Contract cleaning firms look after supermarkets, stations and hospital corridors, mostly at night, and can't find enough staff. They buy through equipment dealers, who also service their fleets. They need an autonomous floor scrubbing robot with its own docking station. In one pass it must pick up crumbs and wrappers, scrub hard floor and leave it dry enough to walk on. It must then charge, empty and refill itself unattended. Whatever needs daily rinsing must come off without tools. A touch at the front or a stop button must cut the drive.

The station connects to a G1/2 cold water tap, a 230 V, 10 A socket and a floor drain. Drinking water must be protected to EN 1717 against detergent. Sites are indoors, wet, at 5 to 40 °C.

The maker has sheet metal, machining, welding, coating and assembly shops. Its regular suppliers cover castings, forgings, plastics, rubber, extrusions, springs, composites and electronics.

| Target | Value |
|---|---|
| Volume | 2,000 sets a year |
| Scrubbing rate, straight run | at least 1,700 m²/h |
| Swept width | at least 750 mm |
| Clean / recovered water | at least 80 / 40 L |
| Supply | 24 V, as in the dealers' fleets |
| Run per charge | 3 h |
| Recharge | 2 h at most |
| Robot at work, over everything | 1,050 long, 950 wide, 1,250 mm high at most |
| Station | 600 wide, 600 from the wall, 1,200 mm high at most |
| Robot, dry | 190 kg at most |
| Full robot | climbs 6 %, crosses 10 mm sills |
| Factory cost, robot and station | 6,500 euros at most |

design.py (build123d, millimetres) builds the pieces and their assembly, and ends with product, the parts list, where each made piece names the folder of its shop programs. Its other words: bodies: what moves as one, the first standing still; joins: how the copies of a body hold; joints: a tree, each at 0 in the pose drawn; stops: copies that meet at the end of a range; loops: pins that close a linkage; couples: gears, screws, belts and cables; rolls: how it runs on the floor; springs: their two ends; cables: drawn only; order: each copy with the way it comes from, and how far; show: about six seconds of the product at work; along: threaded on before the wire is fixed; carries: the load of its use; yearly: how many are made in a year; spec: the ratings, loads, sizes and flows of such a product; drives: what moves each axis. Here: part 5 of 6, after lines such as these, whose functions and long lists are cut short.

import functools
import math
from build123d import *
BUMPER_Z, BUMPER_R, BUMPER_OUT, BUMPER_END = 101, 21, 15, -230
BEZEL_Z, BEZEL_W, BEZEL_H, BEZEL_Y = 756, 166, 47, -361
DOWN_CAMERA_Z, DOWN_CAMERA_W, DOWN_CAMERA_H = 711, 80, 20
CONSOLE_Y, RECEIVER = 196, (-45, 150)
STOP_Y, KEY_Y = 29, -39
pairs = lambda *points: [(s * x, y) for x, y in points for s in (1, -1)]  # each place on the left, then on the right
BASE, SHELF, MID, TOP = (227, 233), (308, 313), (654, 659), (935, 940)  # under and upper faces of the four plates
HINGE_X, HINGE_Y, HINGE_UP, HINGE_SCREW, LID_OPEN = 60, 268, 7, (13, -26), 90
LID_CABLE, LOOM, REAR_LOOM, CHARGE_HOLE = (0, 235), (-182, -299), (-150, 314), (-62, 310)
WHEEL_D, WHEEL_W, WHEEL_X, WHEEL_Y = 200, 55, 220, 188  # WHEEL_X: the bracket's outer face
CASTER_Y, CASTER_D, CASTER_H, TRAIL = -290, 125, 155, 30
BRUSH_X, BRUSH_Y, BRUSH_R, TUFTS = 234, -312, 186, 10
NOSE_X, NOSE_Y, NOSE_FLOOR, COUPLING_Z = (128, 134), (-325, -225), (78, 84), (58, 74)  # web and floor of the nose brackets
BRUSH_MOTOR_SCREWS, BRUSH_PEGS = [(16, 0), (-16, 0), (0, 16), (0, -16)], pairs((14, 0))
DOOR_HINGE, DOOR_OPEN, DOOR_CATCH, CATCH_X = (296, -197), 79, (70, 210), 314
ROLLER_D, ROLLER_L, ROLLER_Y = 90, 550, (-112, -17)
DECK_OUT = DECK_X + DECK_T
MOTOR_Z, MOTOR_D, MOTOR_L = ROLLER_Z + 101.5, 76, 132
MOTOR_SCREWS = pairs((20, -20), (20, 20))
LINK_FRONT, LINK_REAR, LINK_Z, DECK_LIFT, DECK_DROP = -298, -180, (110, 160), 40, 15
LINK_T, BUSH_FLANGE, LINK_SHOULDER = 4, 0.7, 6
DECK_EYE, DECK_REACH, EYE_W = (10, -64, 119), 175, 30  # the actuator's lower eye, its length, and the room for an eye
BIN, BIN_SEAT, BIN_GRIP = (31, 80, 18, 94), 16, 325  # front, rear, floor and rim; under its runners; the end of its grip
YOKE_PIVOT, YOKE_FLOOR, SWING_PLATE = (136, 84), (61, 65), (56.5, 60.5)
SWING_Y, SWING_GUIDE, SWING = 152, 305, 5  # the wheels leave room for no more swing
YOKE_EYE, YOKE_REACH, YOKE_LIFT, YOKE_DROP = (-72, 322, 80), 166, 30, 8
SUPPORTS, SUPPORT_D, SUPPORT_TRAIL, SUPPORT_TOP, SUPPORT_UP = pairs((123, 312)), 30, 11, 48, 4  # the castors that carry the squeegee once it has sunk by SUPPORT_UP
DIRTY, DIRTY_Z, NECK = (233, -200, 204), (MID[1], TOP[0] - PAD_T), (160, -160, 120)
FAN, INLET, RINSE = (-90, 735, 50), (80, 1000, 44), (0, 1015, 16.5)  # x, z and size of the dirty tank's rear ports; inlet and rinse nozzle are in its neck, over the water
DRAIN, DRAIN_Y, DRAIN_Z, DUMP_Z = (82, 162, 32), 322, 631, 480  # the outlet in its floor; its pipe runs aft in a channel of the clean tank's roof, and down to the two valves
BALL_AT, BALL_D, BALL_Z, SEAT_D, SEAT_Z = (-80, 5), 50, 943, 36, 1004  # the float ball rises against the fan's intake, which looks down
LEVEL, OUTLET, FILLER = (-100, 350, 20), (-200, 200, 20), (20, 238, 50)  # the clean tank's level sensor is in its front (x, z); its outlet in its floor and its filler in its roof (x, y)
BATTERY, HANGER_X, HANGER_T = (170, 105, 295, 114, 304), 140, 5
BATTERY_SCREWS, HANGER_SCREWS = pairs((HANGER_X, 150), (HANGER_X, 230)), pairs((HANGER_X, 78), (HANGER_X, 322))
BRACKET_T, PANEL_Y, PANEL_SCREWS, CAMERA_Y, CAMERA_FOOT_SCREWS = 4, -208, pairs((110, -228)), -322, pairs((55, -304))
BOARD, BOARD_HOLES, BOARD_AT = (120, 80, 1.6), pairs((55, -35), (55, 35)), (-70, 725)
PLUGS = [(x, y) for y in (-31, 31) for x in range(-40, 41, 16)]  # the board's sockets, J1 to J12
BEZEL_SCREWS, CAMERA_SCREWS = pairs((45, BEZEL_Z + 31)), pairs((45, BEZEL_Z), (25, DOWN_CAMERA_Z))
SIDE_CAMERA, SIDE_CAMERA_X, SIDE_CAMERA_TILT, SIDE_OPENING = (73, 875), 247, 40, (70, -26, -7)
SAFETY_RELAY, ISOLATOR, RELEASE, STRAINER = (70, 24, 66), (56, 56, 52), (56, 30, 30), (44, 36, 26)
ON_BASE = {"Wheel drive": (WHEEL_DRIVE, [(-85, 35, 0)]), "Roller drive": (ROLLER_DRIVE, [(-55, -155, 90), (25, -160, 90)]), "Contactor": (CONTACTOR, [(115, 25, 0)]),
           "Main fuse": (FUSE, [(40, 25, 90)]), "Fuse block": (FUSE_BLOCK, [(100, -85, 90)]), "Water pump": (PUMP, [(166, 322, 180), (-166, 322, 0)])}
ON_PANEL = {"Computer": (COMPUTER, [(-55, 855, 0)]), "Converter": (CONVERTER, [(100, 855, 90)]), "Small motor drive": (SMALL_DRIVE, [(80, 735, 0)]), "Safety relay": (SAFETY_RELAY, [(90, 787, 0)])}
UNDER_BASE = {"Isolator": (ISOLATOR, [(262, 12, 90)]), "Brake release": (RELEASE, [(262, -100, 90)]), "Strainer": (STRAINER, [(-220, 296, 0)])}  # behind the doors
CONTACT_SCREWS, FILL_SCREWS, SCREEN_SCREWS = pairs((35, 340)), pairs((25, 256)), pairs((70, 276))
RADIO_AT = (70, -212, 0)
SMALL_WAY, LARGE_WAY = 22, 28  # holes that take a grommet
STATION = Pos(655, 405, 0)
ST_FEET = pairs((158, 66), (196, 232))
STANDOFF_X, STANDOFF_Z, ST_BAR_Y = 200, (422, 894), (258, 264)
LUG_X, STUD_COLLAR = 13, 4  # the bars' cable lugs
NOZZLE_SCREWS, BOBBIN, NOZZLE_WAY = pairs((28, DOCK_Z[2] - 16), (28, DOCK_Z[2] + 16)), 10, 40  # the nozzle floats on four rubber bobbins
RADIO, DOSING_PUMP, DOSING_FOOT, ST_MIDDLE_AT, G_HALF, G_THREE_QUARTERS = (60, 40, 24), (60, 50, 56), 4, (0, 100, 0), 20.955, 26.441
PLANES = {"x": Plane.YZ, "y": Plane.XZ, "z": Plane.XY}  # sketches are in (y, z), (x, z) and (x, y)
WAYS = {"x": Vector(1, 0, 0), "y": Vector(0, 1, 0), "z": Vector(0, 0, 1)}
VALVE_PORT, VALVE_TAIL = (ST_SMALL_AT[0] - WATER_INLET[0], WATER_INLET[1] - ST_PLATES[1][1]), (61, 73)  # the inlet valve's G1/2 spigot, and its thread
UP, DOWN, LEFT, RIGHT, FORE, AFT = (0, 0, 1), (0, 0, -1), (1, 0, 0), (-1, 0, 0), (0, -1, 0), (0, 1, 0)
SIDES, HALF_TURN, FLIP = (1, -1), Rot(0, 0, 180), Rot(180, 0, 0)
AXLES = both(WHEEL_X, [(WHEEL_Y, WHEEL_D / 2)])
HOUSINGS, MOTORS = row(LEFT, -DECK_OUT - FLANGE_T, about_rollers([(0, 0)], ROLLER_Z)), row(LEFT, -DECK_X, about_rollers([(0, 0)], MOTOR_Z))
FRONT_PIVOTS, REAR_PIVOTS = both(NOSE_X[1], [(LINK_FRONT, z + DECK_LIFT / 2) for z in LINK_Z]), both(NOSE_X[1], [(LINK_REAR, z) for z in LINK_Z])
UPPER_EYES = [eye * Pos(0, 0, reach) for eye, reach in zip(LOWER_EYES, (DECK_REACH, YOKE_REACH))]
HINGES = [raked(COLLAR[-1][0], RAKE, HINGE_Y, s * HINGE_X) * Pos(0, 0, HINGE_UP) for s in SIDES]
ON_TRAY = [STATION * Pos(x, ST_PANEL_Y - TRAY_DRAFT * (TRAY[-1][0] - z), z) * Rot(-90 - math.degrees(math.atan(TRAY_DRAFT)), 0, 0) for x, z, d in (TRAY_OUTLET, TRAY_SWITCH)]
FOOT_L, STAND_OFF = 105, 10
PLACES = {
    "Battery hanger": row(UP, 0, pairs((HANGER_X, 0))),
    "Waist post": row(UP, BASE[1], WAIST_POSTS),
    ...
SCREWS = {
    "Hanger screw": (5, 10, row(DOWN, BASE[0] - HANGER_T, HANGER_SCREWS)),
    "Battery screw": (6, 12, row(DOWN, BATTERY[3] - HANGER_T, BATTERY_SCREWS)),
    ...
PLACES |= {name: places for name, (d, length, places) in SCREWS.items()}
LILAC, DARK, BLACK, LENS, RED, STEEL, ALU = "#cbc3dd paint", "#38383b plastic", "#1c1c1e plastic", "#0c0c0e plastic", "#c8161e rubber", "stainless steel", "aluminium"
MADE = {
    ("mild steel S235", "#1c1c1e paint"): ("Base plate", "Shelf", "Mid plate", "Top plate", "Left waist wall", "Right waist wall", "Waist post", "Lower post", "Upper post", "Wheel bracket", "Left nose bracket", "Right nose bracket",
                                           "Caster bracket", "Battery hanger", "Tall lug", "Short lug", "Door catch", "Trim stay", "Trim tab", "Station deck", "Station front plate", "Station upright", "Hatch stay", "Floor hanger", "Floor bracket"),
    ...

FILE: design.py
PITCH = {3: 0.5, 4: 0.7, 5: 0.8, 6: 1, 8: 1.25, 16: 1.5, 20: 1.5, G_HALF: 1.814, 22: 1.5, G_THREE_QUARTERS: 1.814}


def thread(male, d, start, end):
    return {"male": male, "d": d, "pitch": PITCH[d], "from": list(start), "to": list(end)}


def tapped(d, axis, a, b, places):
    return [thread(False, d, *((PLANES[axis].from_local_coords(p) + WAYS[axis] * at) for at in (a, b))) for p in places]


def stem(d, top, tip):
    return [thread(True, d, (0, 0, top), (0, 0, tip))]


def unit(name, material, finish, grams, threads=()):
    return {"bought": name, "material": material, "finish": finish, "grams": grams, **({"threads": threads} if threads else {})}


HUB, CASTER, GEARMOTOR = "hub motor 8 inch 24 V 250 W with encoder and 40 N m brake with cable release", "swivel castor 125 mm 150 kg", "DC gear motor 24 V 40 W 30:1 with Hall encoder"
MOTOR, ACTUATOR, HINGE = "brushless motor 24 V 400 W 2000 rpm IP65", "linear actuator 24 V 750 N self-locking, with potentiometer and a floating 8 N/mm spring box", "torque hinge 4 N m"
SUPPORT, FLOAT = "swivel castor 30 mm 25 kg, stainless, M8 x 22 stem", "float ball shut-off on a weld-in standpipe, with level switch"
WET = ("Under unit screw", "Blade screw", "Left splash screw", "Right splash screw", "Brush motor screw", "Idler screw", "Housing screw", "Roller motor screw", "Guard screw", "Caster screw", "Battery screw", "Floor bracket screw")
BOUGHT = {
    "Bumper": unit("safety edge with 8.2 kOhm end resistor, EN ISO 13856-2", "rubber EPDM", "#2c2c2e rubber", 380),
    "Hub motor": unit(HUB, "steel", "zinc steel", 2300, stem(16, -6, -24)),
    "Wheel": unit(HUB, "aluminium", "#28282a rubber", 2700),
    "Caster plate": unit(CASTER, "steel", "blackened steel", 400),
    "Caster fork": unit(CASTER, "steel", "blackened steel", 480),
    "Caster wheel": unit(CASTER, "PA6", "#3c3c3e rubber", 420),
    "Support stem": unit(SUPPORT, STEEL, STEEL, 19, stem(8, SUPPORT_TOP, SUPPORT_TOP + 22)),
    "Support fork": unit(SUPPORT, STEEL, "blackened steel", 28),
    "Support wheel": unit(SUPPORT, "PA6", "#3c3c3e rubber", 11),
    "Brush motor": unit(GEARMOTOR, "steel", "#48484a paint", 740, tapped(4, "z", 0, 9, BRUSH_MOTOR_SCREWS)),
    "Brush motor shaft": unit(GEARMOTOR, "steel", STEEL, 30),
    "Side brush": unit("side brush 372 mm, ten tufts, two snap pegs", "PP", BLACK, 110),
    "Door pivot": unit("short-thread shoulder screw 8 x 5 M6, thread lock", STEEL, STEEL, 8, stem(6, 0, -7)),
    **{name: unit(f"short-thread shoulder screw 8 x {LINK_SHOULDER} M6, thread lock", STEEL, STEEL, 8, stem(6, 0, -7)) for name in ("Yoke pivot", "Link pivot")},
    "Swing pivot": unit("shoulder screw 8 x 5 M6, thread lock", STEEL, STEEL, 9, stem(6, 0, -11)),
    **{name: unit("shoulder screw 8 x 16 M6, thread lock", STEEL, STEEL, 13, stem(6, 0, -11)) for name in ("Spring post", "Guide wheel axle")},
    "Actuator pin": unit("shoulder screw 10 x 30 M8, hardened, thread lock", "steel", "zinc steel", 29, stem(8, 0, -13)),
    "Weld nut": unit("hexagon weld nut M6", STEEL, STEEL, 3, tapped(6, "z", 0, 5, [(0, 0)])),
    "Reducer": unit("push-in fitting, 10 mm tube to 6 mm hose", "acetal (POM)", BLACK, 6),
    "Door reel": unit("retracting check cord, 2 mm steel wire, 0.4 m, 1 kN", "PA6-GF30", BLACK, 70),
    "Lid reel": unit("retracting check cord with guide tube, 2 mm steel wire, 0.55 m, 1 kN", "PA6-GF30", BLACK, 90),
    "Cord button": unit("swaged end button 30 mm for 2 mm wire", STEEL, STEEL, 16),
    "Lid strike": unit("self-adhesive steel strike disc 20 mm", "steel", "zinc steel", 5),
    **{name: unit("flanged plain bush 8 x 10 x 4.7", "acetal (POM)", BLACK, 0.3) for name in ("Link bush", "Yoke bush")},
    "Large pulley": unit("timing pulley HTD 5M 36 teeth", ALU, ALU, 72, tapped(5, "y", 6, 26, [(0, 0)])),
    "Small pulley": unit("timing pulley HTD 5M 18 teeth, flanged", ALU, ALU, 18, tapped(4, "y", 5, 9, [(0, 9.3)])),
    "Belt": unit("high-power timing belt HTD 340-5M-9, fibre-filled teeth, 420 N working pull", "rubber CR", "black rubber", 12),
    "Shaft seal": unit("radial shaft seal 16 x 28 x 6, stainless spring", "rubber NBR", "black rubber", 4),
    "Roller motor": unit(MOTOR, ALU, "#28282a paint", 1700, tapped(5, "z", 0, 11, MOTOR_SCREWS)),
    "Roller motor rotor": unit(MOTOR, "steel", STEEL, 900),
    "Roller brush": unit("roller brush 90 x 550, nylon bristles", "PP", DARK, 950),
    "End door knob": unit("star knob M6 x 15, nylon patch", "PA6", BLACK, 10, stem(6, 0, -15)),
    "Squeegee knob": unit("star knob M8 x 16, nylon patch", "PA6", BLACK, 26, stem(8, 0, -16)),
    "Actuator": unit(ACTUATOR, ALU, DARK, 620),
    "Actuator rod": unit(ACTUATOR, STEEL, STEEL, 130),
    "Battery": unit("LiFePO4 battery 25.6 V 80 Ah with BMS and thermistors", "steel", "#1c1c1e paint", 19000, tapped(6, "z", BATTERY[3], BATTERY[3] + 12, BATTERY_SCREWS)),
    "Wheel drive": unit("two-axis servo drive 24 V 2 x 30 A with brake outputs and safe torque off, CAN", ALU, "black anodised aluminium", 480),
    "Roller drive": unit("brushless motor drive 24 V 30 A, CAN", ALU, "black anodised aluminium", 240),
    "Contactor": unit("DC contactor 24 V 150 A with mirror contact", "PA6", BLACK, 330),
    "Main fuse": unit("fuse holder with a 100 A fuse and a fused 10 A tap", "PA6", BLACK, 80),
    "Fuse block": unit("fuse block with cover and return bar, 50 A, 2 x 30 A, 20 A and 10 A", "PA6", BLACK, 160),
    "Isolator": unit("battery isolator switch 48 V 200 A IP67", "PA6-GF30", BLACK, 210),
    "Brake release": unit("latching brake release lever for two Bowden cables, with a positively opening contact 24 V 2 A", "PA6-GF30", BLACK, 120),
    "Safety relay": unit("two-channel safety relay 24 V 3 W for a stop button and an 8.2 kOhm edge, PL d", "PA6", "#e8cf3a plastic", 170),
    "Water pump": unit("diaphragm pump 24 V 10 W 0.4 L/min with anti-siphon valve", "PP", BLACK, 320),
    "Computer": unit("fanless navigation computer 12 V 40 W with IMU", ALU, ALU, 1100),
    "Converter": unit("DC-DC converter 24 V to 12 V 120 W", ALU, ALU, 220),
    "Small motor drive": unit("four-channel DC motor drive 24 V 4 x 5 A, CAN", ALU, "black anodised aluminium", 180),
    "Laser scanner": unit("2D laser scanner 12 V 3 W", "PC", BLACK, 180, tapped(5, "z", 0, -10, pairs((20, 0)))),
    "Drain valve": unit("motor ball valve 24 V 5 W, 12 mm bore, spring-closed, with a separate overflow spout", "PVC", DARK, 520, stem(G_THREE_QUARTERS, 123, 135)),
    "Dump valve": unit("tee with hand ball valve, 25 mm bore, G3/4 union and hose tails", "PVC", DARK, 150, tapped(G_THREE_QUARTERS, "z", SHELF[1] + 123 - DUMP_Z, SHELF[1] + 135 - DUMP_Z, [(0, 0)])),
    "Suction fan": unit("brushless bypass suction fan 24 V 350 W 16 kPa with its drive", "PA6-GF30", DARK, 1500),
    "Float shut-off": unit(FLOAT, "HDPE", "white plastic", 380),
    "Float ball": unit(FLOAT, "PP", "white plastic", 28),
    "Clean tank elbow": unit("spin-weld tank elbow 20 mm", "HDPE", BLACK, 14),
    "Hand filler": unit("tank filler neck 43 mm, 45 degrees, with screw cap, a 12 mm and a 16 mm port", "PP", BLACK, 95),
    "Filler seal": unit("tank grommet for a 43 mm pipe in a 50 mm hole", "rubber EPDM", "black rubber", 9),
    "Strainer": unit("bowl strainer 100 mesh with stop cock and drain cap", "PP", "white plastic", 85),
    "Post sleeve": unit("self-adhesive foam tube 22 x 9, 200 long", "foam", "black foam", 9),
    "Lid gasket": unit("hollow D-profile ring 16 x 14 of EPDM sponge, 0.05 N/mm, self-adhesive", "foam", "black foam", 32),
    "Inlet elbow": unit("spin-weld tank elbow 44 mm", "HDPE", BLACK, 55),
    "Drain pipe": unit("weld-in floor outlet 32 mm with two elbows", "HDPE", BLACK, 75),
    "Filter basket": unit("mesh filter basket 60 x 120", "PP", "white plastic", 45),
    "Rinse valve": unit("3/2 solenoid water valve 24 V 5 W with rinse nozzle", "PA6", BLACK, 120, [thread(True, 16, (0, 0, 0), (0, -19, 0))]),
    "Rinse nut": unit("back nut M16 x 1.5", "PA6", BLACK, 2, tapped(16, "z", 0, 8, [(0, 0)])),
    "Level sensor": unit("level sensor 0 to 50 mbar 12 V, in a spin-weld boss", "HDPE", BLACK, 25),
    "Fill inlet": unit("docking water inlet with check valve", "acetal (POM)", BLACK, 130, tapped(5, "z", TOP[0], TOP[0] - 12, FILL_SCREWS)),
    "Contact block": unit("sprung charging contact block 60 A", "PA6", BLACK, 620, tapped(5, "z", MID[0], MID[0] - 12, CONTACT_SCREWS)),
    "Touchscreen": unit("touchscreen 7 inch 12 V 6 W on its foot", "glass", LENS, 420),
    "Front camera": unit("depth camera with two fill lights, USB 5 V 3 W", ALU, LENS, 170, tapped(4, "y", CAMERA_Y, CAMERA_Y - 9, CAMERA_SCREWS[:2])),
    "Down camera": unit("floor depth camera, USB 5 V 2 W", ALU, LENS, 75, tapped(4, "y", CAMERA_Y, CAMERA_Y - 9, CAMERA_SCREWS[2:])),
    "Side camera": unit("side depth camera, USB 5 V 2 W", ALU, LENS, 80, tapped(4, "x", 0, 9, pairs((30, 0)))),
    "LED tape": unit("LED tape 24 V 5 W, side-emitting", "PVC", "white plastic", 20),
    "Fixed hinge leaf": unit(HINGE, STEEL, "blackened steel", 42),
    "Moving hinge leaf": unit(HINGE, STEEL, "blackened steel", 38),
    "Stop legend": unit("emergency stop legend 60 mm", "PC", "#e8cf3a plastic", 2),
    "Stop button": unit("emergency stop button 22 mm, 30 mm head, 2 NC", "PA6", "#d8201c plastic", 35, stem(22, 0, -14)),
    "Station stop button": unit("emergency stop button 22 mm, 40 mm head, 2 NC", "PA6", "#d8201c plastic", 42, stem(22, 0, -14)),
    "Stop button nut": unit("lock nut M22 x 1.5", "PA6", BLACK, 2, tapped(22, "z", 0, 6, [(0, 0)])),
    "Key switch": unit("key switch 16 mm 24 V 2 A", "zinc", "blackened steel", 22, stem(16, 0, -12)),
    "Key switch nut": unit("lock nut M16 x 1.5", "brass", "nickel", 3, tapped(16, "z", 0, 3, [(0, 0)])),
    **{name: unit("levelling foot 48 mm, M8 x 80", "steel", BLACK, 70, stem(8, 24, FOOT_L)) for name in ("Levelling foot", "Wall stand-off")},
    **{f"{name} grommet": unit(f"cable grommet for a {d} mm hole in {t} mm plate", "rubber EPDM", "black rubber", 2) for name, d, t in (("Small base", SMALL_WAY, 6), ("Large base", LARGE_WAY, 6), ("Small", SMALL_WAY, 5), ("Large", LARGE_WAY, 5))},
    "Hatch screw": unit("panel screw M6 x 10, 21 mm head", STEEL, "chrome", 11, stem(6, 0, -10)),
    "Docking sensor": unit("infrared docking beacon 16 mm 24 V", "PC", LENS, 12),
    "Docking receiver": unit("infrared docking receiver 16 mm 12 V", "PC", LENS, 12),
    "Filler neck": unit("snap-in filler neck with cap", "PP", "white plastic", 30),
    "Earth lug": unit("ring lug M5 with toothed face", "copper", "tin", 0.5),
    "Detergent tank": unit("detergent tank 8 L with suction lance", "HDPE", "white plastic", 900),
    "Dosing pump": unit("peristaltic dosing pump 24 V 6 W 150 mL/min", "PP", BLACK, 260),
    "Radio": unit("radio modem 2.4 GHz 5 V 0.5 W with built-in aerial, serial and USB", "ABS", BLACK, 55),
    "Dock switch": unit("coded magnetic reed switch 24 V 1 A, normally open, shuts within 8 mm of its coded magnet", "PA6", BLACK, 8),
    "Dock magnet": unit("coded magnet 36 x 10 x 12 in a sealed case", "PA6", BLACK, 14),
    "Tray switch": unit("capacitive level switch 16 mm 5 V, senses through the wall", "PA6", BLACK, 14),
    "Tray outlet": unit("bulkhead fitting M20 x 1.5 with pick-up elbow and 15 mm hose tail", "PP", BLACK, 9, stem(20, -2, 10)),
    "Tray gasket": unit("flat gasket 20 x 28 x 1.5", "rubber EPDM", "black rubber", 0.6),
    "Tray nut": unit("back nut M20 x 1.5", "PP", BLACK, 2, tapped(20, "z", 0, 6, [(0, 0)])),
    "Terminal stud": unit("flanged stud M6 x 12", "brass", "nickel", 7, stem(6, STUD_COLLAR, 16)),
    "Cable lug": unit("right-angle crimp lug 16 mm2 M6", "copper", "tin", 8),
    "Stand-off nut": unit("hexagon coupling nut M8 x 40", "steel", "blackened steel", 32, tapped(8, "z", 0, 40, [(0, 0)])),
    "Nozzle bobbin": unit("rubber bobbin 10 x 10, M4 stud and M4 socket, 40 Shore A", "rubber NR", "black rubber", 3, stem(4, 0, -6) + tapped(4, "z", BOBBIN, BOBBIN - 6, [(0, 0)])),
    "Backflow preventer": unit("backflow preventer EN 12729 type BA, G1/2, with tundish", "brass", "brass", 520, tapped(G_HALF, "z", -12, 0, [(0, 0)])),
    "Drain pump": unit("drain pump 24 V 25 W 20 L/min", "PP", BLACK, 650),
    "Charger": unit("battery charger 230 V 1800 W IP65, 29 V 55 A and 24 V 4 A, with fused C20 inlet and fan", ALU, ALU, 5200),
    "Inlet valve": unit("solenoid water valve 24 V 8 W G1/2 with flow meter and non-return dosing port", "brass", "brass", 440, [thread(True, G_HALF, *((x, *VALVE_PORT) for x in VALVE_TAIL))]),
    "Fill nozzle": unit("docking water nozzle with 28 mm funnel and lip seal", "acetal (POM)", BLACK, 80),
    **{name: {"bought": standard} for name, standard in {
        "Axle nut": "ISO4032 M16x1.5, thread lock", "Coupling set screw": "ISO4026 M5x16, stainless steel, thread lock", "Large pulley set screw": "ISO4026 M5x20, stainless steel, thread lock",
        "Small pulley set screw": "ISO4026 M4x5, stainless steel, thread lock",
        **dict.fromkeys(("Door magnet", "Lid magnet"), "MAGNET 15x3"), **dict.fromkeys(("Bearing inner ring", "Bearing outer ring"), "BEARING 6001, stainless steel, sealed 2RS"), "Drive pin": "ISO2338 5x45, stainless steel", "Board stand-off": "STANDOFF M3x10",
        "Fan seal": "ORING 37x2.5", "Rinse seal": "ORING 16x2.5", "Lid screw": "TAPPING 4.2x16", **dict.fromkeys(("Yoke nut", "Terminal nut"), "ISO4032 M6, stainless steel"),
        **dict.fromkeys(("Caster nut", "Actuator nut", "Foot nut"), "ISO4032 M8, stainless steel"), "Support nut": "ISO4035 M8, stainless steel"}.items()},
    **{name: {"bought": f"ISO7380 M{d}x{length}" + ", stainless steel" * (name in WET) + ", nylon patch" * (name != "Earth screw"), "finish": "blackened steel", **({"material": STEEL} if name in WET else {})} for name, (d, length, places) in SCREWS.items()},
}
pieces = {name: {"folder": name.lower().replace(" ", "_"), "material": material, "finish": finish} for (material, finish), names in MADE.items() for name in names} | BOUGHT
pieces["Station upright"]["threads"] = tapped(8, "y", *ST_BAR_Y, [(0, z) for z in STANDOFF_Z])
pieces["Station deck"]["threads"] = tapped(8, "z", 0, 5, ST_FEET)


def copies(*names):
    """A piece's name stands for all its copies; a name with numbers, for those."""
    found = []
    for name in names:
        name, *numbers = (name,) if isinstance(name, str) else name
        found += [f"{name}-{k}" for k in numbers or range(1, len(PLACES.get(name, [0])) + 1)]
    return found


def place_of(copy):
    name, number = copy.rsplit("-", 1)
    return PLACES[name][int(number) - 1]


def spot(place):
    return [round(v, 3) for v in place.position]


def join(kind, base, *names):
    return [[copy, *copies(base), kind] for copy in copies(*names)]


def join_each(kind, a, b):
    return [[p, q, kind] for p, q in zip(copies(a), copies(b))]


def put(way, travel, *names):
    return [{"put": [c for name in names for c in ([name] if name[0] == "@" else copies(name))], "from": [round(v, 4) for v in way], "travel": travel}]


def along_z(travel, *names, sign=1):
    """Each copy comes along its own z axis; those that lie alike come in one step."""
    ways = {}
    for copy in copies(*names):
        ways.setdefault(tuple(round(sign * v, 4) + 0 for v in Plane(place_of(copy)).z_dir), []).append(copy)
    return [{"put": group, "from": list(way), "travel": travel} for way, group in ways.items()]


def screw_in(*names):
    return [step for name in names for step in along_z(SCREWS[name if isinstance(name, str) else name[0]][1] + 6, name)]


def by_path(names, *moves):
    return [{"put": copies(*names), "path": [list(move) for move in moves]}]


def singly(steps):
    return [{**step, "put": [copy]} for step in steps for copy in step["put"]]


def first(*names):
    return [{"put": copies(*names)}]


def group(name, *steps):
    return [{"group": name, "steps": sum(steps, [])}]


def hinge(name, on, at, axis, **more):
    return {"name": name, "type": "hinge", "on": on, "moves": name, "at": list(at), "axis": list(axis), **more}


ENDS, HANDS = (("front", 1), ("rear", 2)), (("left", 1), ("right", 2))
LINKS = ["left lower link", "upper links", "right lower link", "upper links"]  # the body of each deck link

FLOAT_RISE = round(SEAT_Z - math.sqrt(BALL_D ** 2 - SEAT_D ** 2) / 2 - BALL_Z, 2)

bodies = {
    "frame": ["Base plate-1"],  # the station, which stands on the floor by itself, is in this body too
    **{f"{hand} wheel": copies(("Wheel", k)) for hand, k in HANDS},
    "caster": copies("Caster fork"),
    "caster wheel": copies("Caster wheel"),
    **{f"{hand} brush": copies(*((name, k) for name in ("Brush motor shaft", "Brush coupling", "Coupling set screw", "Side brush"))) for hand, k in HANDS},
    **{LINKS[k - 1]: copies(("Deck link", k), ("Link bush", k, k + 4)) for k in (1, 3)},
    "upper links": copies(("Deck link", 2, 4), "Cross tube", ("Link bush", 2, 4, 6, 8)),
    "deck": copies("Deck hood", "Drive plate", "End plate", "End door", "End door knob", "Weld nut", "Reducer", "Belt guard", "Guard screw", "Splash skirt", "Splash strap", "Left splash screw", "Right splash screw", "Link lug", "Deck lug", "Spray bar",
                   "Bearing housing", "Housing screw", "Roller motor", "Roller motor screw", "Belt", "Idler stub", "Idler screw", ("Shaft seal", 1, 2), ("Bearing outer ring", 1, 2, 3, 4), ("Bearing inner ring", 5, 6), ("Link pivot", 5, 6, 7, 8), ("Actuator pin", 3), ("Actuator nut", 3)),
    **{f"{end} roller": copies(*((name, k) for name in ("Roller brush", "Drive shaft", "Drive dog", "Drive pin", "Large pulley", "Large pulley set screw", "Idler plug")), ("Bearing inner ring", 2 * k - 1, 2 * k), ("Bearing outer ring", k + 4), ("Shaft seal", k + 2)) for end, k in ENDS},
    **{f"{end} rotor": copies(*((name, k) for name in ("Roller motor rotor", "Small pulley", "Small pulley set screw"))) for end, k in ENDS},
    "bin": copies("Debris bin"),
    "float": copies("Float ball"),
    "deck actuator": copies(("Actuator", 1)),
    "deck lift": copies(("Actuator rod", 1)),
    "yoke": copies("Squeegee yoke", "Yoke bush", "Swing pivot", ("Spring post", 1, 2), ("Yoke nut", 1, 2, 3, 4), ("Actuator pin", 4), ("Actuator nut", 4)),
    "yoke actuator": copies(("Actuator", 2)),
    "squeegee lift": copies(("Actuator rod", 2)),
    "squeegee": copies("Swing plate", "Squeegee body", "Squeegee knob", "Front blade", "Middle blade", "Rear blade", "Front strap", "Rear strap", "Blade screw", "Guide wheel axle", ("Spring post", 3, 4), ("Yoke nut", 5, 6),
                       "Support stem", "Support nut"),
    **{f"{hand} support {name}": copies((f"Support {name}", k)) for hand, k in HANDS for name in ("fork", "wheel")},
    **{f"{hand} guide": copies(("Guide wheel", k)) for hand, k in HANDS},
    **{f"{hand} door": copies(f"{hand.title()} door", ("Door magnet", k)) for hand, k in HANDS},
    "lid": copies("Lid pan", "Lid top", "Lid screw", "Lid gasket", "Moving hinge leaf", "Moving leaf screw", ("Hinge plate", 3, 4), "Lid magnet", "Cord button", "Stop button", ("Stop legend", 1), ("Stop button nut", 1), "Key switch", "Key switch nut"),
}

joints = [
    *(hinge(f"{hand} wheel", "frame", spot(AXLES[k - 1]), LEFT) for hand, k in HANDS),
    hinge("caster", "frame", (0, CASTER_Y, CASTER_H - 12), UP),
    hinge("caster wheel", "caster", (0, CASTER_Y + TRAIL, CASTER_D / 2), LEFT),
    *(hinge(f"{hand} brush", "frame", spot(PLACES["Brush motor"][k - 1]), UP) for hand, k in HANDS),
    *(hinge(name, "frame", spot(at), LEFT) for name, at in zip(LINKS[:3], FRONT_PIVOTS)),
    hinge("deck", LINKS[0], spot(REAR_PIVOTS[0]), LEFT),
    *(hinge(f"{end} roller", "deck", spot(HOUSINGS[k - 1]), LEFT) for end, k in ENDS),
    *(hinge(f"{end} rotor", "deck", spot(MOTORS[k - 1]), LEFT) for end, k in ENDS),
    {"name": "bin", "type": "slide", "on": "deck", "moves": "bin", "at": [0, sum(BIN[:2]) / 2, BIN[2]], "axis": list(LEFT), "range": [0, 2 * DECK_OUT], "comes_out": True, "after": {"left door": DOOR_OPEN}},
    hinge("deck actuator", "frame", spot(UPPER_EYES[0]), LEFT),
    {"name": "deck lift", "type": "slide", "on": "deck actuator", "moves": "deck lift", "at": list(DECK_EYE), "axis": list(UP), "range": [-DECK_DROP, DECK_LIFT]},  # under 0 the deck floats: its weight and the spring box press the rollers down, and it follows wear and ramps
    hinge("yoke", "frame", (0, *YOKE_PIVOT), LEFT),
    hinge("yoke actuator", "frame", spot(UPPER_EYES[1]), LEFT),
    {"name": "squeegee lift", "type": "slide", "on": "yoke actuator", "moves": "squeegee lift", "at": list(YOKE_EYE), "axis": list(UP), "range": [-YOKE_DROP, YOKE_LIFT]},  # under 0 the blades bend, until the castors stand on the floor
    hinge("squeegee", "yoke", (0, SWING_Y, YOKE_FLOOR[0]), UP, range=[-SWING, SWING]),
    *(hinge(f"{hand} guide", "squeegee", spot(PLACES["Guide wheel"][k - 1]), UP) for hand, k in HANDS),
    *(hinge(f"{hand} support fork", "squeegee", (*SUPPORTS[k - 1], SUPPORT_TOP - 3), UP) for hand, k in HANDS),
    *(hinge(f"{hand} support wheel", f"{hand} support fork", spot(PLACES["Support wheel"][k - 1]), LEFT) for hand, k in HANDS),
    *(hinge(f"{hand} door", "frame", (s * DOOR_HINGE[0], DOOR_HINGE[1], NOSE_FLOOR[1]), (0, 0, -s), range=[0, DOOR_OPEN], holds_by=[f"Door magnet-{k}", f"Door catch-{k}"]) for (hand, k), s in zip(HANDS, SIDES)),
    hinge("lid", "frame", spot(HINGES[0]), RIGHT, range=[0, LID_OPEN], holds_by=["Fixed hinge leaf-1", "Moving hinge leaf-1"]),
    {"name": "float", "type": "slide", "on": "frame", "moves": "float", "at": [*BALL_AT, BALL_Z], "axis": list(UP), "range": [0, FLOAT_RISE], "holds_by": "load"},
]

joins = [
    *join("weld", "Base plate", "Waist post", "Nose post", "Wheel bracket", "Left nose bracket", "Right nose bracket", "Caster bracket", "Tall lug", "Short lug", "Door catch"),
    *join("weld", "Shelf", "Trim stay"), *join("weld", "Mid plate", "Trim tab"),
    *join("weld", "Deck hood", "Drive plate", "End plate", "Link lug", "Deck lug", "Spray bar"),
    *join("weld", "End plate", "Weld nut"), *join("press", "Spray bar", "Reducer"),  # a push-in fitting grips with a collet
    *join("weld", "Cross tube", ("Deck link", 2, 4)),  # TIG fillets all round, in a jig that holds the links' holes in line
    *join("weld", "Station front plate", "Station deck"),
    *(pair for k in (1, 2, 3) for pair in join("weld", ("Station deck", k), "Station upright")),
    *join("weld", ("Station deck", 3), "Hatch stay"),
    *join_each("glue", "Lower post", ("Post sleeve", 1, 2, 3, 4)), *join_each("glue", "Upper post", ("Post sleeve", 5, 6, 7, 8)), *join("glue", "Contact block", "Dock magnet"),
    *join("glue", "Shelf", ("Tank pad", 1, 2, 3, 4)), *join("glue", "Mid plate", ("Foam pad", 1, 2), ("Tank pad", 5)), *join("glue", "Top plate", ("Foam pad", 3, 4)),
    *join("glue", "Front skirt", "Bumper"), *join("glue", "Collar", "Neck seal", "Light strip", "LED tape", "Lid strike", ("Hinge plate", 1, 2)), *join("glue", "Lid pan", "Lid gasket", "Lid magnet", "Cord button"),
    *join("press", "Squeegee body", "Middle blade"), *join("glue", "Station neck", "Station cap"), *join("glue", "Station base", "Docking sensor"), *join("glue", "Rear skirt", "Docking receiver"),
    *(pair for hand, k in HANDS for pair in join("glue", f"{hand.title()} side cover", ("Side window", k)) + join("glue", f"{hand.title()} door", ("Door magnet", k))),
    *(pair for k in (1, 2, 3, 4) for pair in join("press", ("Deck link", k), ("Link bush", k, k + 4))),
    *join("press", "Squeegee yoke", "Yoke bush"),

    *(pair for k in (1, 2) for pair in join("press", ("Bearing housing", k), ("Bearing outer ring", 2 * k - 1, 2 * k)) + join("press", ("Drive shaft", k), ("Bearing inner ring", 2 * k - 1, 2 * k), ("Drive pin", k))),
    *join_each("press", "Idler stub", ("Bearing inner ring", 5, 6)), *join_each("press", "Idler plug", ("Bearing outer ring", 5, 6)),
    *join_each("press", "Bearing housing", ("Shaft seal", 1, 2)), *join_each("press", "Idler plug", ("Shaft seal", 3, 4)),
    *join("weld", "Clean tank", "Clean tank elbow", "Level sensor"), *join("weld", "Dirty tank", "Inlet elbow", "Drain pipe", "Float shut-off"), *join("snap", "Inlet elbow", "Filter basket"), *join("snap", "Clean tank", "Filler seal"), *join_each("snap", "Brush coupling", "Side brush"),
    *join("press", "Electronics panel", ("Board stand-off", 1, 2, 3, 4)), *join("press", "Station front plate", ("Board stand-off", 5, 6, 7, 8)),
    *join("glue", "Lower panel", "Drain boot"), *join("glue", "Upper panel", "Charge boot", "Fill boot"),  # a tape that peels off for the couplings' screws
    *join_each("solder", "Contact bar", "Terminal stud"),  # silver-brazed by torch
    *join("glue", "Charge head", "Dock switch"), *join("glue", "Drain tray", "Tray switch"),
    *join("snap", "Base plate", "Small base grommet", "Large base grommet"), *join("snap", "Shelf", ("Small grommet", 1), ("Large grommet", 1)), *join("snap", ("Station deck", 2), "Filler neck"),
    *join("snap", "Mid plate", ("Large grommet", 2)), *join("snap", "Top plate", ("Small grommet", 2, 3, 4)), *join_each("snap", ("Large grommet", 3, 4, 5), "Station deck"), *join("snap", ("Station deck", 1), ("Large grommet", 6)),
]

OVER_COLLAR = Plane(HINGES[0]).z_dir
order = sum([
    # The welded chassis
    first("Base plate"), put(UP, 90, "Waist post", "Nose post", "Tall lug", "Short lug"),
    put(DOWN, 30, "Wheel bracket", "Left nose bracket", "Right nose bracket", "Caster bracket", "Door catch"),
    put(UP, 12, "Small base grommet", "Large base grommet"), put(DOWN, 40, "Door reel", *UNDER_BASE), screw_in(("Reel screw", 1, 2, 3, 4), "Under unit screw"),
    *(along_z(40, ("Hub motor", k), ("Wheel", k)) for k in (1, 2)), along_z(19, "Axle nut"),
    group("battery", first("Battery"), put(DOWN, 130, "Battery hanger"), screw_in("Battery screw")), put(DOWN, 250, "@battery"), screw_in("Hanger screw"),
    # The scrub deck, built on a bench and hung on its links
    *(group(f"spindle {k}", first(("Bearing housing", k)), put(LEFT, 20, ("Bearing inner ring", 2 * k), ("Bearing outer ring", 2 * k)), put(LEFT, 10, ("Shaft seal", k)),
            put(LEFT, 60, ("Drive shaft", k)),  # against a tube under the inner ring; the second bearing is then pressed on by both rings
            put(RIGHT, 26, ("Bearing inner ring", 2 * k - 1), ("Bearing outer ring", 2 * k - 1))) for k in (1, 2)),
    *(group(f"idler {k}", first(("Idler plug", k)), put(LEFT, 20, ("Bearing inner ring", k + 4), ("Bearing outer ring", k + 4)), put(LEFT, 10, ("Shaft seal", k + 2)), put(LEFT, 24, ("Idler stub", k))) for k in (1, 2)),
    group("end door", first("End door"), put(RIGHT, 20, "@idler 1", "@idler 2"), screw_in("Idler screw"), put(LEFT, 20, ("Splash skirt", 1)), put(LEFT, 20, ("Splash strap", 1)), screw_in("Left splash screw")),
    group("deck", first("Deck hood"), put(RIGHT, 20, "Drive plate"), put(LEFT, 20, "End plate"), put(UP, 30, "Link lug", "Deck lug"), put(FORE, 30, "Spray bar"), put(RIGHT, 12, "Weld nut"), put(UP, 20, "Reducer"),
          put(RIGHT, 70, "@spindle 1", "@spindle 2"), screw_in("Housing screw"), put(LEFT, 30, "Drive dog"), put(DOWN, 60, "Drive pin"),
          *(put(LEFT, 30, ("Roller motor", k), ("Roller motor rotor", k)) for k in (1, 2)), screw_in("Roller motor screw"),
          put(RIGHT, 25, "Large pulley", "Small pulley"), along_z(40, "Large pulley set screw"), along_z(12, "Small pulley set screw"),
          [{"put": copies("Belt"), "in_place": "wound"}],  # slipped over the pulleys with the motors low in their slots, then tensioned
          put(RIGHT, 30, "Belt guard"), screw_in("Guard screw"),
          put(RIGHT, 20, ("Splash skirt", 2)), put(RIGHT, 20, ("Splash strap", 2)), screw_in("Right splash screw"),
          put(LEFT, 570, "Roller brush"), put(LEFT, 40, "@end door"), along_z(20, "End door knob")),
    group("upper links", first("Cross tube"), put(LEFT, 20, ("Deck link", 2)), put(RIGHT, 20, ("Deck link", 4)), along_z(10, ("Link bush", 2, 4, 6, 8), sign=-1)),
    [{"put": ["@upper links"], "path": [[0, 110, 0], [0, 0, -190]]}], along_z(18, ("Link pivot", 2, 4)),
    put(DOWN, 190, "@deck"),
    *(group(LINKS[k - 1], first(("Deck link", k)), along_z(10, ("Link bush", k, k + 4), sign=-1)) for k in (1, 3)),
    put(LEFT, 20, "@left lower link"), put(RIGHT, 20, "@right lower link"), along_z(18, ("Link pivot", 1, 3, 5, 6, 7, 8)),
    # The squeegee's yoke, and both lifts
    *(group(f"support {k}", first(("Support stem", k), ("Support fork", k), ("Support wheel", k)), put(UP, 24, ("Support nut", k))) for k in (1, 2)),
    group("yoke", first("Squeegee yoke"), along_z(10, "Yoke bush", sign=-1), put(DOWN, 20, "Swing plate"), along_z(18, "Swing pivot"), along_z(15, "Spring post"), along_z(12, "Yoke nut"), put(UP, 30, "Centring spring"),
          put(DOWN, 20, "@support 1", "@support 2"), put(UP, 14, ("Support nut", 3, 4))),
    put(DOWN, 110, "@yoke"), along_z(14, "Yoke pivot"),
    *(put(UP, 220, ("Actuator", k), ("Actuator rod", k)) for k in (1, 2)), singly(along_z(48, "Actuator pin")), singly(along_z(12, "Actuator nut")),
    # Caster, side brush drives and the units on the base plate
    put(DOWN, 160, "Caster plate", "Caster fork", "Caster wheel"), screw_in("Caster screw"), by_path(["Caster nut"], (0, 0, 10), (0, -140, 0)),
    *(by_path([("Brush motor", k), ("Brush motor shaft", k)], (0, 0, 25), (0, -90, 0)) for k in (1, 2)), screw_in("Brush motor screw"),
    put(DOWN, 25, "Brush coupling"), along_z(22, "Coupling set screw"),
    put(UP, 90, *ON_BASE), screw_in("Base unit screw"), put(UP, 90, "Left waist wall", "Right waist wall"), screw_in("Waist screw"),
    group("front skirt", first("Front skirt"), put(FORE, 180, "Bumper")), put(FORE, 200, "@front skirt"), screw_in("Skirt screw"), put(AFT, 60, "Rear skirt"), screw_in("Rear skirt screw"), put(AFT, 30, "Docking receiver"),
    # Shelf, tanks and the upper frame
    group("shelf", first("Shelf"), put(UP, 20, "Trim stay"), put(DOWN, 20, "Laser scanner"), screw_in("Scanner screw"), put(UP, 20, ("Small grommet", 1), ("Large grommet", 1), "Lower post", ("Tank pad", 1, 2, 3, 4), "Drain valve"),
          screw_in("Lower post screw", "Valve screw"), put(UP, 20, "Dump valve"), put(UP, 280, ("Post sleeve", 1, 2, 3, 4))),
    put(UP, 80, "@shelf"), screw_in("Shelf screw"),
    group("clean tank", first("Clean tank"), put(DOWN, 20, "Clean tank elbow"), put(UP, 20, "Filler seal"), put(FORE, 20, "Level sensor")), put(UP, 400, "@clean tank"),
    group("panel", first("Electronics panel"), put(AFT, 14, ("Board stand-off", 1, 2, 3, 4)), put(FORE, 20, *ON_PANEL, ("Control board", 1)), screw_in("Panel unit screw", ("Board screw", 1, 2, 3, 4))),
    group("cameras", first("Camera bracket"), put(FORE, 20, "Front camera", "Down camera"), screw_in("Camera screw"), put(FORE, 50, "Sensor bezel"), screw_in("Bezel screw")),
    group("mid plate", first("Mid plate"), put(UP, 20, "Trim tab"), put(UP, 20, "Upper post", ("Tank pad", 5), ("Large grommet", 2)), screw_in("Upper post screw"), put(UP, 250, ("Post sleeve", 5, 6, 7, 8)),
          put(DOWN, 20, ("Foam pad", 1, 2), "Contact block"), screw_in("Contact block screw"), put(AFT, 15, "Dock magnet")),
    put(UP, 130, "@mid plate"), screw_in("Mid plate screw"),
    group("fan", first("Suction fan"), put(FORE, 20, "Fan seal")), group("rinse valve", first("Rinse valve"), put(FORE, 50, "Rinse seal")),
    group("dirty tank", first("Dirty tank"), by_path(["Float shut-off", "Float ball"], (0, -20, 0), (30, 0, 0), (0, 0, 135), (0, -112, 0), (0, 0, 300)), along_z(20, "Drain pipe", sign=-1),
          put(AFT, 40, "Inlet elbow", "@fan"), put(AFT, 50, "@rinse valve"), by_path(["Rinse nut"], (0, -60, 0), (0, 0, 80)), by_path(["Filter basket"], (0, -45, 0), (0, 0, 120))),
    put(UP, 360, "@dirty tank"), screw_in("Fan screw"), by_path(["Hand filler"], (0, 0, 60), (0, 220, 0)), screw_in("Filler screw"),
    put(UP, 290, "@panel", "@cameras"), by_path([("Bracket screw", 1, 2)], (0, 0, 12), (0, -130, 0)), screw_in(("Bracket screw", 3, 4)),
    *(group(f"{hand} camera", first(("Side camera bracket", k)), put((s, 0, 0), 20, ("Side camera", k)), screw_in(("Side camera screw", 2 * k - 1, 2 * k))) for (hand, k), s in zip(HANDS, SIDES)),
    group("top plate", first("Top plate"), put(DOWN, 20, ("Foam pad", 3, 4), "Fill inlet", "@left camera", "@right camera"), screw_in("Fill inlet screw", "Side bracket screw"), put(UP, 20, "Touchscreen", "Lid reel", ("Radio", 1), ("Small grommet", 2, 3, 4)),
          screw_in("Screen screw", ("Reel screw", 5, 6), ("Radio screw", 1, 2))),
    put(UP, 230, "@top plate"), screw_in("Top plate screw"),
    # Covers
    put(LEFT, 60, "Left trim"), put(RIGHT, 60, "Right trim"), screw_in("Trim screw"), put(AFT, 320, "Rear shell"), screw_in("Rear shell screw"),
    put(AFT, 200, "Console"), put(FORE, 150, "Front cover"), put(FORE, 180, "Brow band"),
    *(group(f"{hand} cover", first(f"{hand.title()} side cover"), put((s, 0, 0), 40, ("Side window", k))) + put((s, 0, 0), 140, f"@{hand} cover") for (hand, k), s in zip(HANDS, SIDES)),
    singly(screw_in(("Cover screw", 1, 2))), screw_in(("Cover screw", *range(3, 11)), ("Side cover screw", 5, 6, 7, 8)),
    *(by_path([("Side cover screw", k, k + 2)], (0, 0, -22), (90 * s, 0, 0)) for k, s in zip((1, 2), SIDES)),
    group("collar", first("Collar"), put(DOWN, 40, ("Hinge plate", 1, 2)), along_z(10, "Lid strike"), put(DOWN, 30, "LED tape"), put(DOWN, 120, "Neck seal"), put(-Plane(HINGES[0]).y_dir, 160, "Light strip")), put(UP, 160, "@collar"), screw_in("Collar screw"),
    group("lid top", first("Lid top"), along_z(10, ("Stop legend", 1)), along_z(40, "Stop button", "Key switch"), along_z(34, ("Stop button nut", 1), "Key switch nut")),
    group("lid", first("Lid pan"), put(-OVER_COLLAR, 20, "Lid gasket", "Lid magnet"), put(UP, 70, ("Hinge plate", 3, 4), "Cord button"),
          *(along_z(20, ("Fixed hinge leaf", k), ("Moving hinge leaf", k), sign=-1) for k in (1, 2)), screw_in("Moving leaf screw"),
          put(UP, 60, "@lid top"), along_z(60, "Lid screw")),
    put(OVER_COLLAR, 60, "@lid"), screw_in("Fixed leaf screw"),
    # What the user changes: squeegee, brushes and bin
    group("squeegee", first("Squeegee body"), put(DOWN, 50, "Middle blade"), put(FORE, 120, "Front blade"), put(FORE, 120, "Front strap"), put(AFT, 130, "Rear blade"), put(AFT, 130, "Rear strap"), screw_in("Blade screw"),
          put(UP, 20, "Guide wheel"), along_z(30, "Guide wheel axle")),
    put(AFT, 170, "@squeegee"), along_z(22, "Squeegee knob"), put(DOWN, 60, "Side brush"), put(LEFT, 620, "Debris bin"),
    *(group(f"{hand} door", first(f"{hand.title()} door"), put((-s, 0, 0), 10, ("Door magnet", k))) + put((s, 0, 0), 340, f"@{hand} door") for (hand, k), s in zip(HANDS, SIDES)),
    by_path([("Door pivot", 2, 4)], (0, 0, -15), (0, 22, 0), (0, 0, -230)), by_path([("Door pivot", 1, 3)], (0, 0, 15), (0, 22, 0), (0, 0, -110)),
    # The station
    group("station neck", first("Station cap"), along_z(10, ("Stop legend", 2)), along_z(40, "Station stop button"), along_z(34, ("Stop button nut", 2))),
    *(group(f"bar {k}", first(("Contact bar", k)), along_z(10, ("Terminal stud", k))) for k in (1, 2)),
    group("charge head", first("Charge head"), put(FORE, 20, "@bar 1", "@bar 2"), screw_in("Contact bar screw"), put(AFT, 130, "Cable lug", "Dock switch"), put(AFT, 130, "Terminal nut")),
    group("tray outlet", first("Tray outlet"), along_z(32, "Tray gasket")),
    group("tray", first("Drain tray"), [{"put": ["@tray outlet"], "path": [[round(-30 * v, 3) for v in Plane(ON_TRAY[0]).z_dir], [0, 0, 60]]}], along_z(30, "Tray nut", "Tray switch")),
    group("station", first("Station front plate"), put(FORE, 14, ("Board stand-off", 5, 6, 7, 8)), put(AFT, 20, "Station deck"), put(AFT, 20, "Station upright"), put(DOWN, 20, "Hatch stay"), put(UP, 12, ("Large grommet", 3, 4, 5, 6)),
          put(AFT, 20, ("Control board", 2)), screw_in(("Board screw", 5, 6, 7, 8)), put(AFT, 14, "Nozzle bobbin"), put(AFT, 220, "Fill nozzle"), screw_in("Nozzle screw"),
          put(DOWN, 50, "Station base"), put(DOWN, 60, "Floor hanger"), screw_in("Station base screw"), put(DOWN, 60, "Floor bracket"), screw_in("Floor bracket screw"), put(FORE, 30, "Docking sensor"), put(DOWN, 110, "Levelling foot"), put(UP, 14, "Foot nut"),
          put(FORE, 210, "Lower panel", "Upper panel"), put(FORE, 190, "Station lower shell"), put(FORE, 190, "Station left shell", "Station right shell"),
          *(by_path([("Station shell screw", *range(start + k, start + 8, 2))], (0, 0, up), (-60 * s, 0, 0), (0, 300, 0)) for start, up in ((1, 22), (9, -22)) for k, s in enumerate(SIDES)),
          by_path(["Filler neck"], (0, 0, 25), (-40, 0, 0), (0, 250, 0)), by_path(["Earth lug"], (0, 0, 5), (20, 0, 0), (0, 150, 0)), by_path(["Earth screw"], (0, 0, 12), (20, 0, 0), (0, 150, 0)),
          put(AFT, 300, "Dosing pump"), screw_in("Dosing pump screw"), put(UP, 20, ("Radio", 2)), screw_in(("Radio screw", 3, 4)),
          put(AFT, 300, "Detergent tank", "Drain pump", "Charger", "Inlet valve"), by_path(["Station unit screw"], (0, 0, 270), (0, 300, 0)), put(AFT, 20, "Backflow preventer"),
          put(FORE, 60, "@tray", "@charge head"), put(FORE, 200, "Fill arm"), screw_in("Coupling screw"), put(FORE, 220, "Drain boot", "Charge boot", "Fill boot"),
          put(AFT, 160, "Station rear shell"), put(AFT, 60, "Stand-off nut"), put(AFT, 110, "Wall stand-off"), put(LEFT, 70, "Station hatch"), along_z(16, "Hatch screw"),
          put(UP, 90, "Station rim"), screw_in("Rim screw"), put(UP, 110, "Station neck"), screw_in("Neck screw"), put(UP, 130, "@station neck")),
    put(LEFT, 600, "@station"),
], [])

def lead(d, finish, *points):
    """A cable or hose along straight runs with round bends. A point that names no body lies on the frame."""
    on = [p[0] if isinstance(p[0], str) else "frame" for p in points]
    at = [Vector(*tuple(p)[-3:]) for p in points]
    runs = [b - a for a, b in zip(at, at[1:])]
    room = [run.length * (0.97 if k in (0, len(runs) - 1) else 0.49) for k, run in enumerate(runs)]
    through = [(on[0], at[0], runs[0])]
    for k in range(1, len(runs)):
        leg = min(max(3.6 * d, 14) * math.tan(math.radians(runs[k - 1].get_angle(runs[k])) / 2) + 1, room[k - 1], room[k])
        through += [(on[k], at[k] - runs[k - 1].normalized() * leg, runs[k - 1]), (on[k], at[k] + runs[k].normalized() * leg, runs[k])]
    through.append((on[-1], at[-1], runs[-1]))
    return {"d": d, "finish": finish, "through": [[body, [round(v, 1) for v in p], [round(v, 3) for v in way.normalized()]] for body, p, way in through]}


def strand(points, k, across, over):
    """The k-th of the cables that lie in two layers along a loom."""
    return [tuple(Vector(*p) + Vector(*across) * (k // 2 - 1.5) + Vector(*over) * (k % 2 - 0.5)) for p in points]


def front_loom(k, start=0):
    """From the bay over the waist wall, and up ahead of the clean tank."""
    return strand([(-88, -196, 284), (-104, -212, 301.5), (-160, -275, 301), (-186, -304, 323), (-186, -304, 690)][start:], k, (3.7, -3.3, 0), (2.6, 3, 4.6))


def rear_loom(k, start=0, end=None):
    """Up behind the clean tank, and forward beside the dirty one."""
    rise = strand([(*REAR_LOOM, 297), (*REAR_LOOM, 700)], k, (5, 0, 0), (0, 5, 0))
    return (rise + strand([(-246, 225, 705), (-246, -190, 705), (-185, -262, 705)], k, (0, 0, 5), (5, 0, 0)))[start:end]


def plug(n, board=0):
    """The last two points of a lead that ends in socket Jn."""
    return [tuple((PLACES["Control board"][board] * Pos(*PLUGS[n - 1], z)).position) for z in (62, BOARD[2])]


def into(x, y, z):
    """The same for a unit on the electronics panel."""
    return [(x, -285, z), (x, y, z)]


def relay(x):
    """The same for the safety relay."""
    return [(x, PANEL_Y - SAFETY_RELAY[2] - out, ON_PANEL["Safety relay"][1][0][1]) for out in (22, 0)]


def st(*points):
    return [tuple((STATION * Pos(*p)).position) for p in points]


def over_top(k):
    """From under the hinges round the tank's neck, and down through the top plate."""
    return [(-150, 205, 962 + 5 * k), (-175, 130, 962 + 5 * k), (-175, -170, 956 + 5 * k), (-60, -268 + 5 * k, 956 + 5 * k), (4 * k - 4, -275, 956 + 5 * k), (4 * k - 4, -275, 900)]


# Electrics of the robot. A lead that holds both poles, or a motor's phases and sensors, is drawn as one cable
#   24 V battery rail, 100 A: battery (25.6 V, 80 Ah, with its own protection) - isolator - main fuse - contactor - fuse block; 16 mm2. The isolator, behind the left door, cuts all rails.
#     The battery's minus goes straight to the fuse block's return bar, 16 mm2, and each load has its own return to that bar.
#     The charge contacts reach the battery's own charge port, 55 A, which its manager keeps dead until it sees the charger.
#   24 V drive rail, behind the fuse block: 50 A to the wheel drive (6 mm2; 2 hub motors, 11 A and 25 A at peak, on 3 x 1.5 mm2 with encoder and brake), 30 A to each roller drive (6 mm2; 17 A and
#     25 A at peak, on 3 x 2.5 mm2 with the Hall sensors), 20 A to the suction fan with its own drive (15 A on 2 x 2.5 mm2), 10 A to the small motor drive (2 x 1.5 mm2; 2 brush motors and
#     2 actuators, 4 A at peak, with encoders and potentiometers).
#   24 V control rail, from the 10 A tap ahead of the contactor, with its own return from the converter's input to the bar (1.5 mm2): control board J1, safety relay and converter.
#   12 V rail, 10 A, from the converter: computer, and through it 4 scanners (Ethernet), 4 cameras and the radio (USB), the touchscreen, the docking receiver and the clean tank's level sensor.
#   Safety relay: it watches both contacts of the stop button, the safety edge and the contactor's mirror contact. One output closes the board's J9, the other frees the wheel drive's torque.
#   Control board: J9 feeds J2, J3 (water pumps) and J7 (rinse valve), and through J10 (key switch) also J4 (drain valve) and J5 (contactor coil). J6 the relay's signal; J8 LED tape;
#     J11 fan speed and the float's switch; J12 serial line to the computer, which commands the drives over CAN.
#   Stop button, edge or key cut the drive rail, and the brakes close. The lever behind the left door opens them, to push the robot; its contact lies in series with the
#     relay's output at the wheel drive, so the wheels have no torque until the lever is back.
# Electrics of the station
#   230 V, 8 A: fused and earthed inlet of the charger; a wire earths the frame, on a screw whose seat is masked. 29 V, 55 A: charger to the contact bars' studs, 16 mm2. 24 V, 4 A: charger to
#     the second board's J1.
#   That board: J9 (stop button) feeds J2 (drain pump) and J3 (dosing pump), and through J10 (dock switch) also J4 (inlet valve) and J5 (the charger's enable), so that water and bars are
#     dead unless the robot's magnet stands at the charge head. J6 the tray's level switch; J8 docking beacon; J11 flow meter; J12 radio, by which the robot asks for draining, rinsing
#     and filling and reports its tanks' levels. The beacon leads the robot near; its rear scanner then steers it in by the four markers.
WIRE, PLUS, HOSE = "black rubber", "red rubber", "#9aa0a4 plastic"
cables = [
    lead(8, PLUS, (100, 102, 195), (100, 30, 195), (190, -2, 195), (234, -2, 195)),
    lead(8, PLUS, (234, 26, 207), (190, 26, 207), (110, 70, 207), (75, 78, 207), (75, 78, 255), (53, 45, 255)),
    lead(8, PLUS, (53, 15, 250), (90, 15, 250)),
    lead(8, WIRE, (-40, 102, 250), (8, 80, 243), (8, -18, 243), (98, -20, 243), (98, -50, 243)),
    lead(8, PLUS, (110, 0, 252), (110, -50, 252)),
    *(lead(6, finish, (88, -50, z), (88, -30, z), (-50, -30, z), (-50, -10, z)) for finish, z in ((PLUS, 254), (WIRE, 243))),
    *(lead(6, finish, (88, -120, z), (88, -142, z), (55, -142, z)) for finish, z in ((PLUS, 250), (WIRE, 242))),
    *(lead(6, finish, (80, -106, z), (-10, -106, z), (-25, -135, z)) for finish, z in ((PLUS, 243), (WIRE, 251))),
    lead(4, WIRE, (-5, -170, 250), (-25, -170, 250)),
    lead(4, WIRE, (-100, -10, 256), (-100, -120, 256), (-85, -120, 256)),
    *(lead(7, finish, (x, 340, 549), (x, 340, 500), (x - 17, 309, 450), (x - 17, 309, 305), (x - 17, 295, 283)) for finish, x in ((PLUS, -41), (WIRE, -49))),
    *(lead(8, WIRE, (s * 196, 188, 100), (s * 170, 188, 100), (s * 176, 150, 100), (s * 176, 93, 100), (s * 184, 91, 170), (s * 189, 84, 215), *end)
      for s, end in ((1, [(189, 84, 292), (-60, 60, 292), (-60, 60, 265)]), (-1, [(-189, 84, 258), (-150, 60, 258)]))),
    lead(10, WIRE, ("deck", -145, ROLLER_Y[0], MOTOR_Z), ("deck", -85, ROLLER_Y[0], MOTOR_Z), (-64, -59, 200), (-64, -59, 259), (-64, -110, 259)),
    lead(10, WIRE, ("deck", -145, ROLLER_Y[1], MOTOR_Z), ("deck", -80, ROLLER_Y[1], MOTOR_Z), (-56, -51, 200), (-56, -51, 262), (-36, -92, 280), (-10, -104, 296), (20, -150, 296), (20, -150, 265)),
    # The brake release: its contact's lead, and its Bowden cables
    lead(3, WIRE, (247, -85, 214), (192, -85, 214), (189, 77.5, 214), (189, 77.5, 282), (-70, 45, 282), (-70, 45, 265)),
    *(lead(5, WIRE, (x, -72, 212), (x, -45, 212), (222, -30, 218), *over, (s * 224, 100, 205), (s * 224, WHEEL_Y, 190), (s * 224, WHEEL_Y, WHEEL_D / 2 + 15))
      for s, x, over in ((1, 268, []), (-1, 256, [(190, 54, 219), (-224, 56, 219)]))),
    # The front loom
    lead(5, PLUS, (40, 10, 261), (40, 10, 296), (-40, -20, 296), *front_loom(0), *into(100, -238, 835)),
    lead(3, WIRE, (90, -108, 263), (90, -108, 278), *front_loom(-1), *into(88, -238, 835)),
    lead(6, PLUS, (110, -100, 263), (110, -100, 284), *front_loom(1), *into(45, -233, 715)),
    lead(4, WIRE, (120, 0, 284), (120, -25, 284), (95, -125, 284), *front_loom(2), *plug(5)),
    lead(4, WIRE, (-80, 10, 265), (-80, 10, 284), *front_loom(3), *into(-110, -258, 803)),
    lead(4, WIRE, ("deck actuator", 40, -83, 272), (40, -130, 275), *front_loom(4), *into(60, -233, 730)),
    *(lead(4, WIRE, (s * BRUSH_X, BRUSH_Y, 202), (s * (BRUSH_X - 8), BRUSH_Y + 16, 219), (s * 165, -192, 219), (s * 112, -186, 219), (s * 89, -183, 242), *mid, *front_loom(k), *into(x, -233, 745))
      for s, mid, k, x in ((1, [(68, -183, 276)], 5, 75), (-1, [(-92, -188, 262)], 6, 90))),
    lead(3, WIRE, (0, -394, BUMPER_Z + 8), (0, -377, BUMPER_Z + 8), (0, -375, 160), (-40, -355, 205), (-100, -330, 208), (-100, -203, 208), (-98, -177, 238), *front_loom(7), *relay(62)),
    lead(4, WIRE, (-29, -330, 297), (-100, -312, 299), *front_loom(8, 2), *into(-95, -258, 803)),
    lead(3, WIRE, (-92, 10, 265), (-92, 10, 290), (-86, -190, 292), (-100, -212, 302), (-150, -268, 302), *front_loom(10, 3), *relay(72)),
    lead(3, WIRE, (130, 0, 280), (128, -25, 290), (95, -125, 291), (-80, -196, 292), (-100, -216, 302), (-148, -270, 302), *front_loom(11, 3), *relay(82)),
    # The rear loom
    lead(8, PLUS, (88, -62, 263), (88, -62, 288), (72, -14, 288), (-140, -14, 288), (-172, 40, 288), (-178, 105, 290), (-180, 285, 288), (-168, 318, 292), (REAR_LOOM[0], REAR_LOOM[1] + 8, 300),
         (REAR_LOOM[0], REAR_LOOM[1] + 8, 690), (-165, 294, 735), (-136, 294, 735)),
    lead(4, WIRE, (-29, 345, 297), (-120, 342, 299), *rear_loom(0), *into(-35, -258, 815)),
    lead(3, WIRE, (141, 310, 285), (120, 303, 294), (-125, 303, 294), *rear_loom(1), *plug(2)),
    lead(3, WIRE, (-141, 318, 285), *rear_loom(2, 1), *plug(3)),
    lead(3, WIRE, (-35, 330, 350), (-70, 340, 350), (-140, 335, 380), (*REAR_LOOM, 440), *rear_loom(3, 1), *plug(4)),
    lead(4, WIRE, ("yoke actuator", -37, 322, 235), (-37, 330, 288), (-120, 330, 294), *rear_loom(4), *into(105, -233, 760)),
    lead(4, WIRE, (250, 195, 297), (232, 232, 297), (195, 300, 299), (-120, 300, 299), *rear_loom(5), *into(-80, -258, 803)),
    lead(4, WIRE, (-250, 195, 297), (-232, 232, 297), (-185, 312, 299), *rear_loom(6), *into(-65, -258, 803)),
    lead(3, WIRE, (RECEIVER[0], 385, RECEIVER[1]), (RECEIVER[0], 366, RECEIVER[1]), (RECEIVER[0], 366, 290), (-120, 336, 296), *rear_loom(7), *into(-50, -258, 803)),
    lead(3, WIRE, (-136, 276, 735), (-195, 276, 735), *rear_loom(8, 2), *plug(11)),
    lead(3, WIRE, (-38, 142, RINSE[1]), (-56, 142, RINSE[1]), (-49, 224, 965), (-49, 224, 915), (-140, 248, 905), (-205, 255, 740), *rear_loom(9, 2), *plug(7)),
    lead(3, WIRE, (FAN[0], DIRTY[2] + 3, 760), (FAN[0], DIRTY[2] + 3, 830), (-150, 250, 850), (-200, 262, 745), *rear_loom(10, 2), *plug(11)),
    # On the panel, to the cameras and to the lid
    lead(4, PLUS, (115, -238, 828), (115, -290, 828), *plug(1)),
    lead(3, PLUS, (122, -238, 840), (122, -292, 840), *relay(120)),
    *(lead(3, WIRE, *relay(x)[::-1], *plug(n)) for x, n in ((92, 9), (101, 6))),
    lead(3, WIRE, (LEVEL[0] - 12, -334, LEVEL[1]), (-155, -334, LEVEL[1]), (-175, -311, 380), *front_loom(9, 4), *into(-122, -258, 803)),
    lead(4, PLUS, (70, -225, 875), (20, -225, 875)),
    lead(3, WIRE, (-40, -258, 803), (-40, -277, 803), *plug(12)),
    lead(3, WIRE, (10, -258, 803), (10, -280, 803), *into(45, -233, 760)),
    *(lead(4, WIRE, (0, CAMERA_Y, z), (0, -300, z), (x, -296, 830), (x, -258, 830)) for z, x in ((BEZEL_Z, -10), (DOWN_CAMERA_Z, -22))),
    *(lead(3, WIRE, (s * SIDE_CAMERA_X, *SIDE_CAMERA), (s * 238, *SIDE_CAMERA), (s * 238, -160, 875), (s * 228, -205, 875), (s * 190, -249, 880), (x, -249, 880)) for s, x in ((1, 20), (-1, -130))),
    lead(3, WIRE, (0, -329.5, 977), (0, -300, 977), (0, -281, 955), (0, -281, 900), *plug(8)),
    lead(4, WIRE, (0, 286, 985), (0, 262, 985), *over_top(0), (-4, -258, 880)),
    lead(3, WIRE, (RADIO_AT[0] - 15, RADIO_AT[1] - 20, 955), (RADIO_AT[0] - 15, -262, 957), (6, -279, 957), (6, -279, 895), (6, -258, 895)),
    lead(3, WIRE, ("lid", 0, STOP_Y + 14, 1081), ("lid", 2, 205, 1104), ("lid", 2, LID_CABLE[1], 1104), ("lid", 2, LID_CABLE[1], 1081), (2, LID_CABLE[1], 1060), (2, 238, 990), *over_top(1), *relay(110)),
    lead(3, WIRE, ("lid", 5, KEY_Y + 8, 1083), ("lid", 25, STOP_Y, 1085), ("lid", -2, 205, 1108), ("lid", -2, LID_CABLE[1], 1108), ("lid", -2, LID_CABLE[1], 1081), (-2, LID_CABLE[1], 1060), (-2, 238, 995), *over_top(2), *plug(10)),
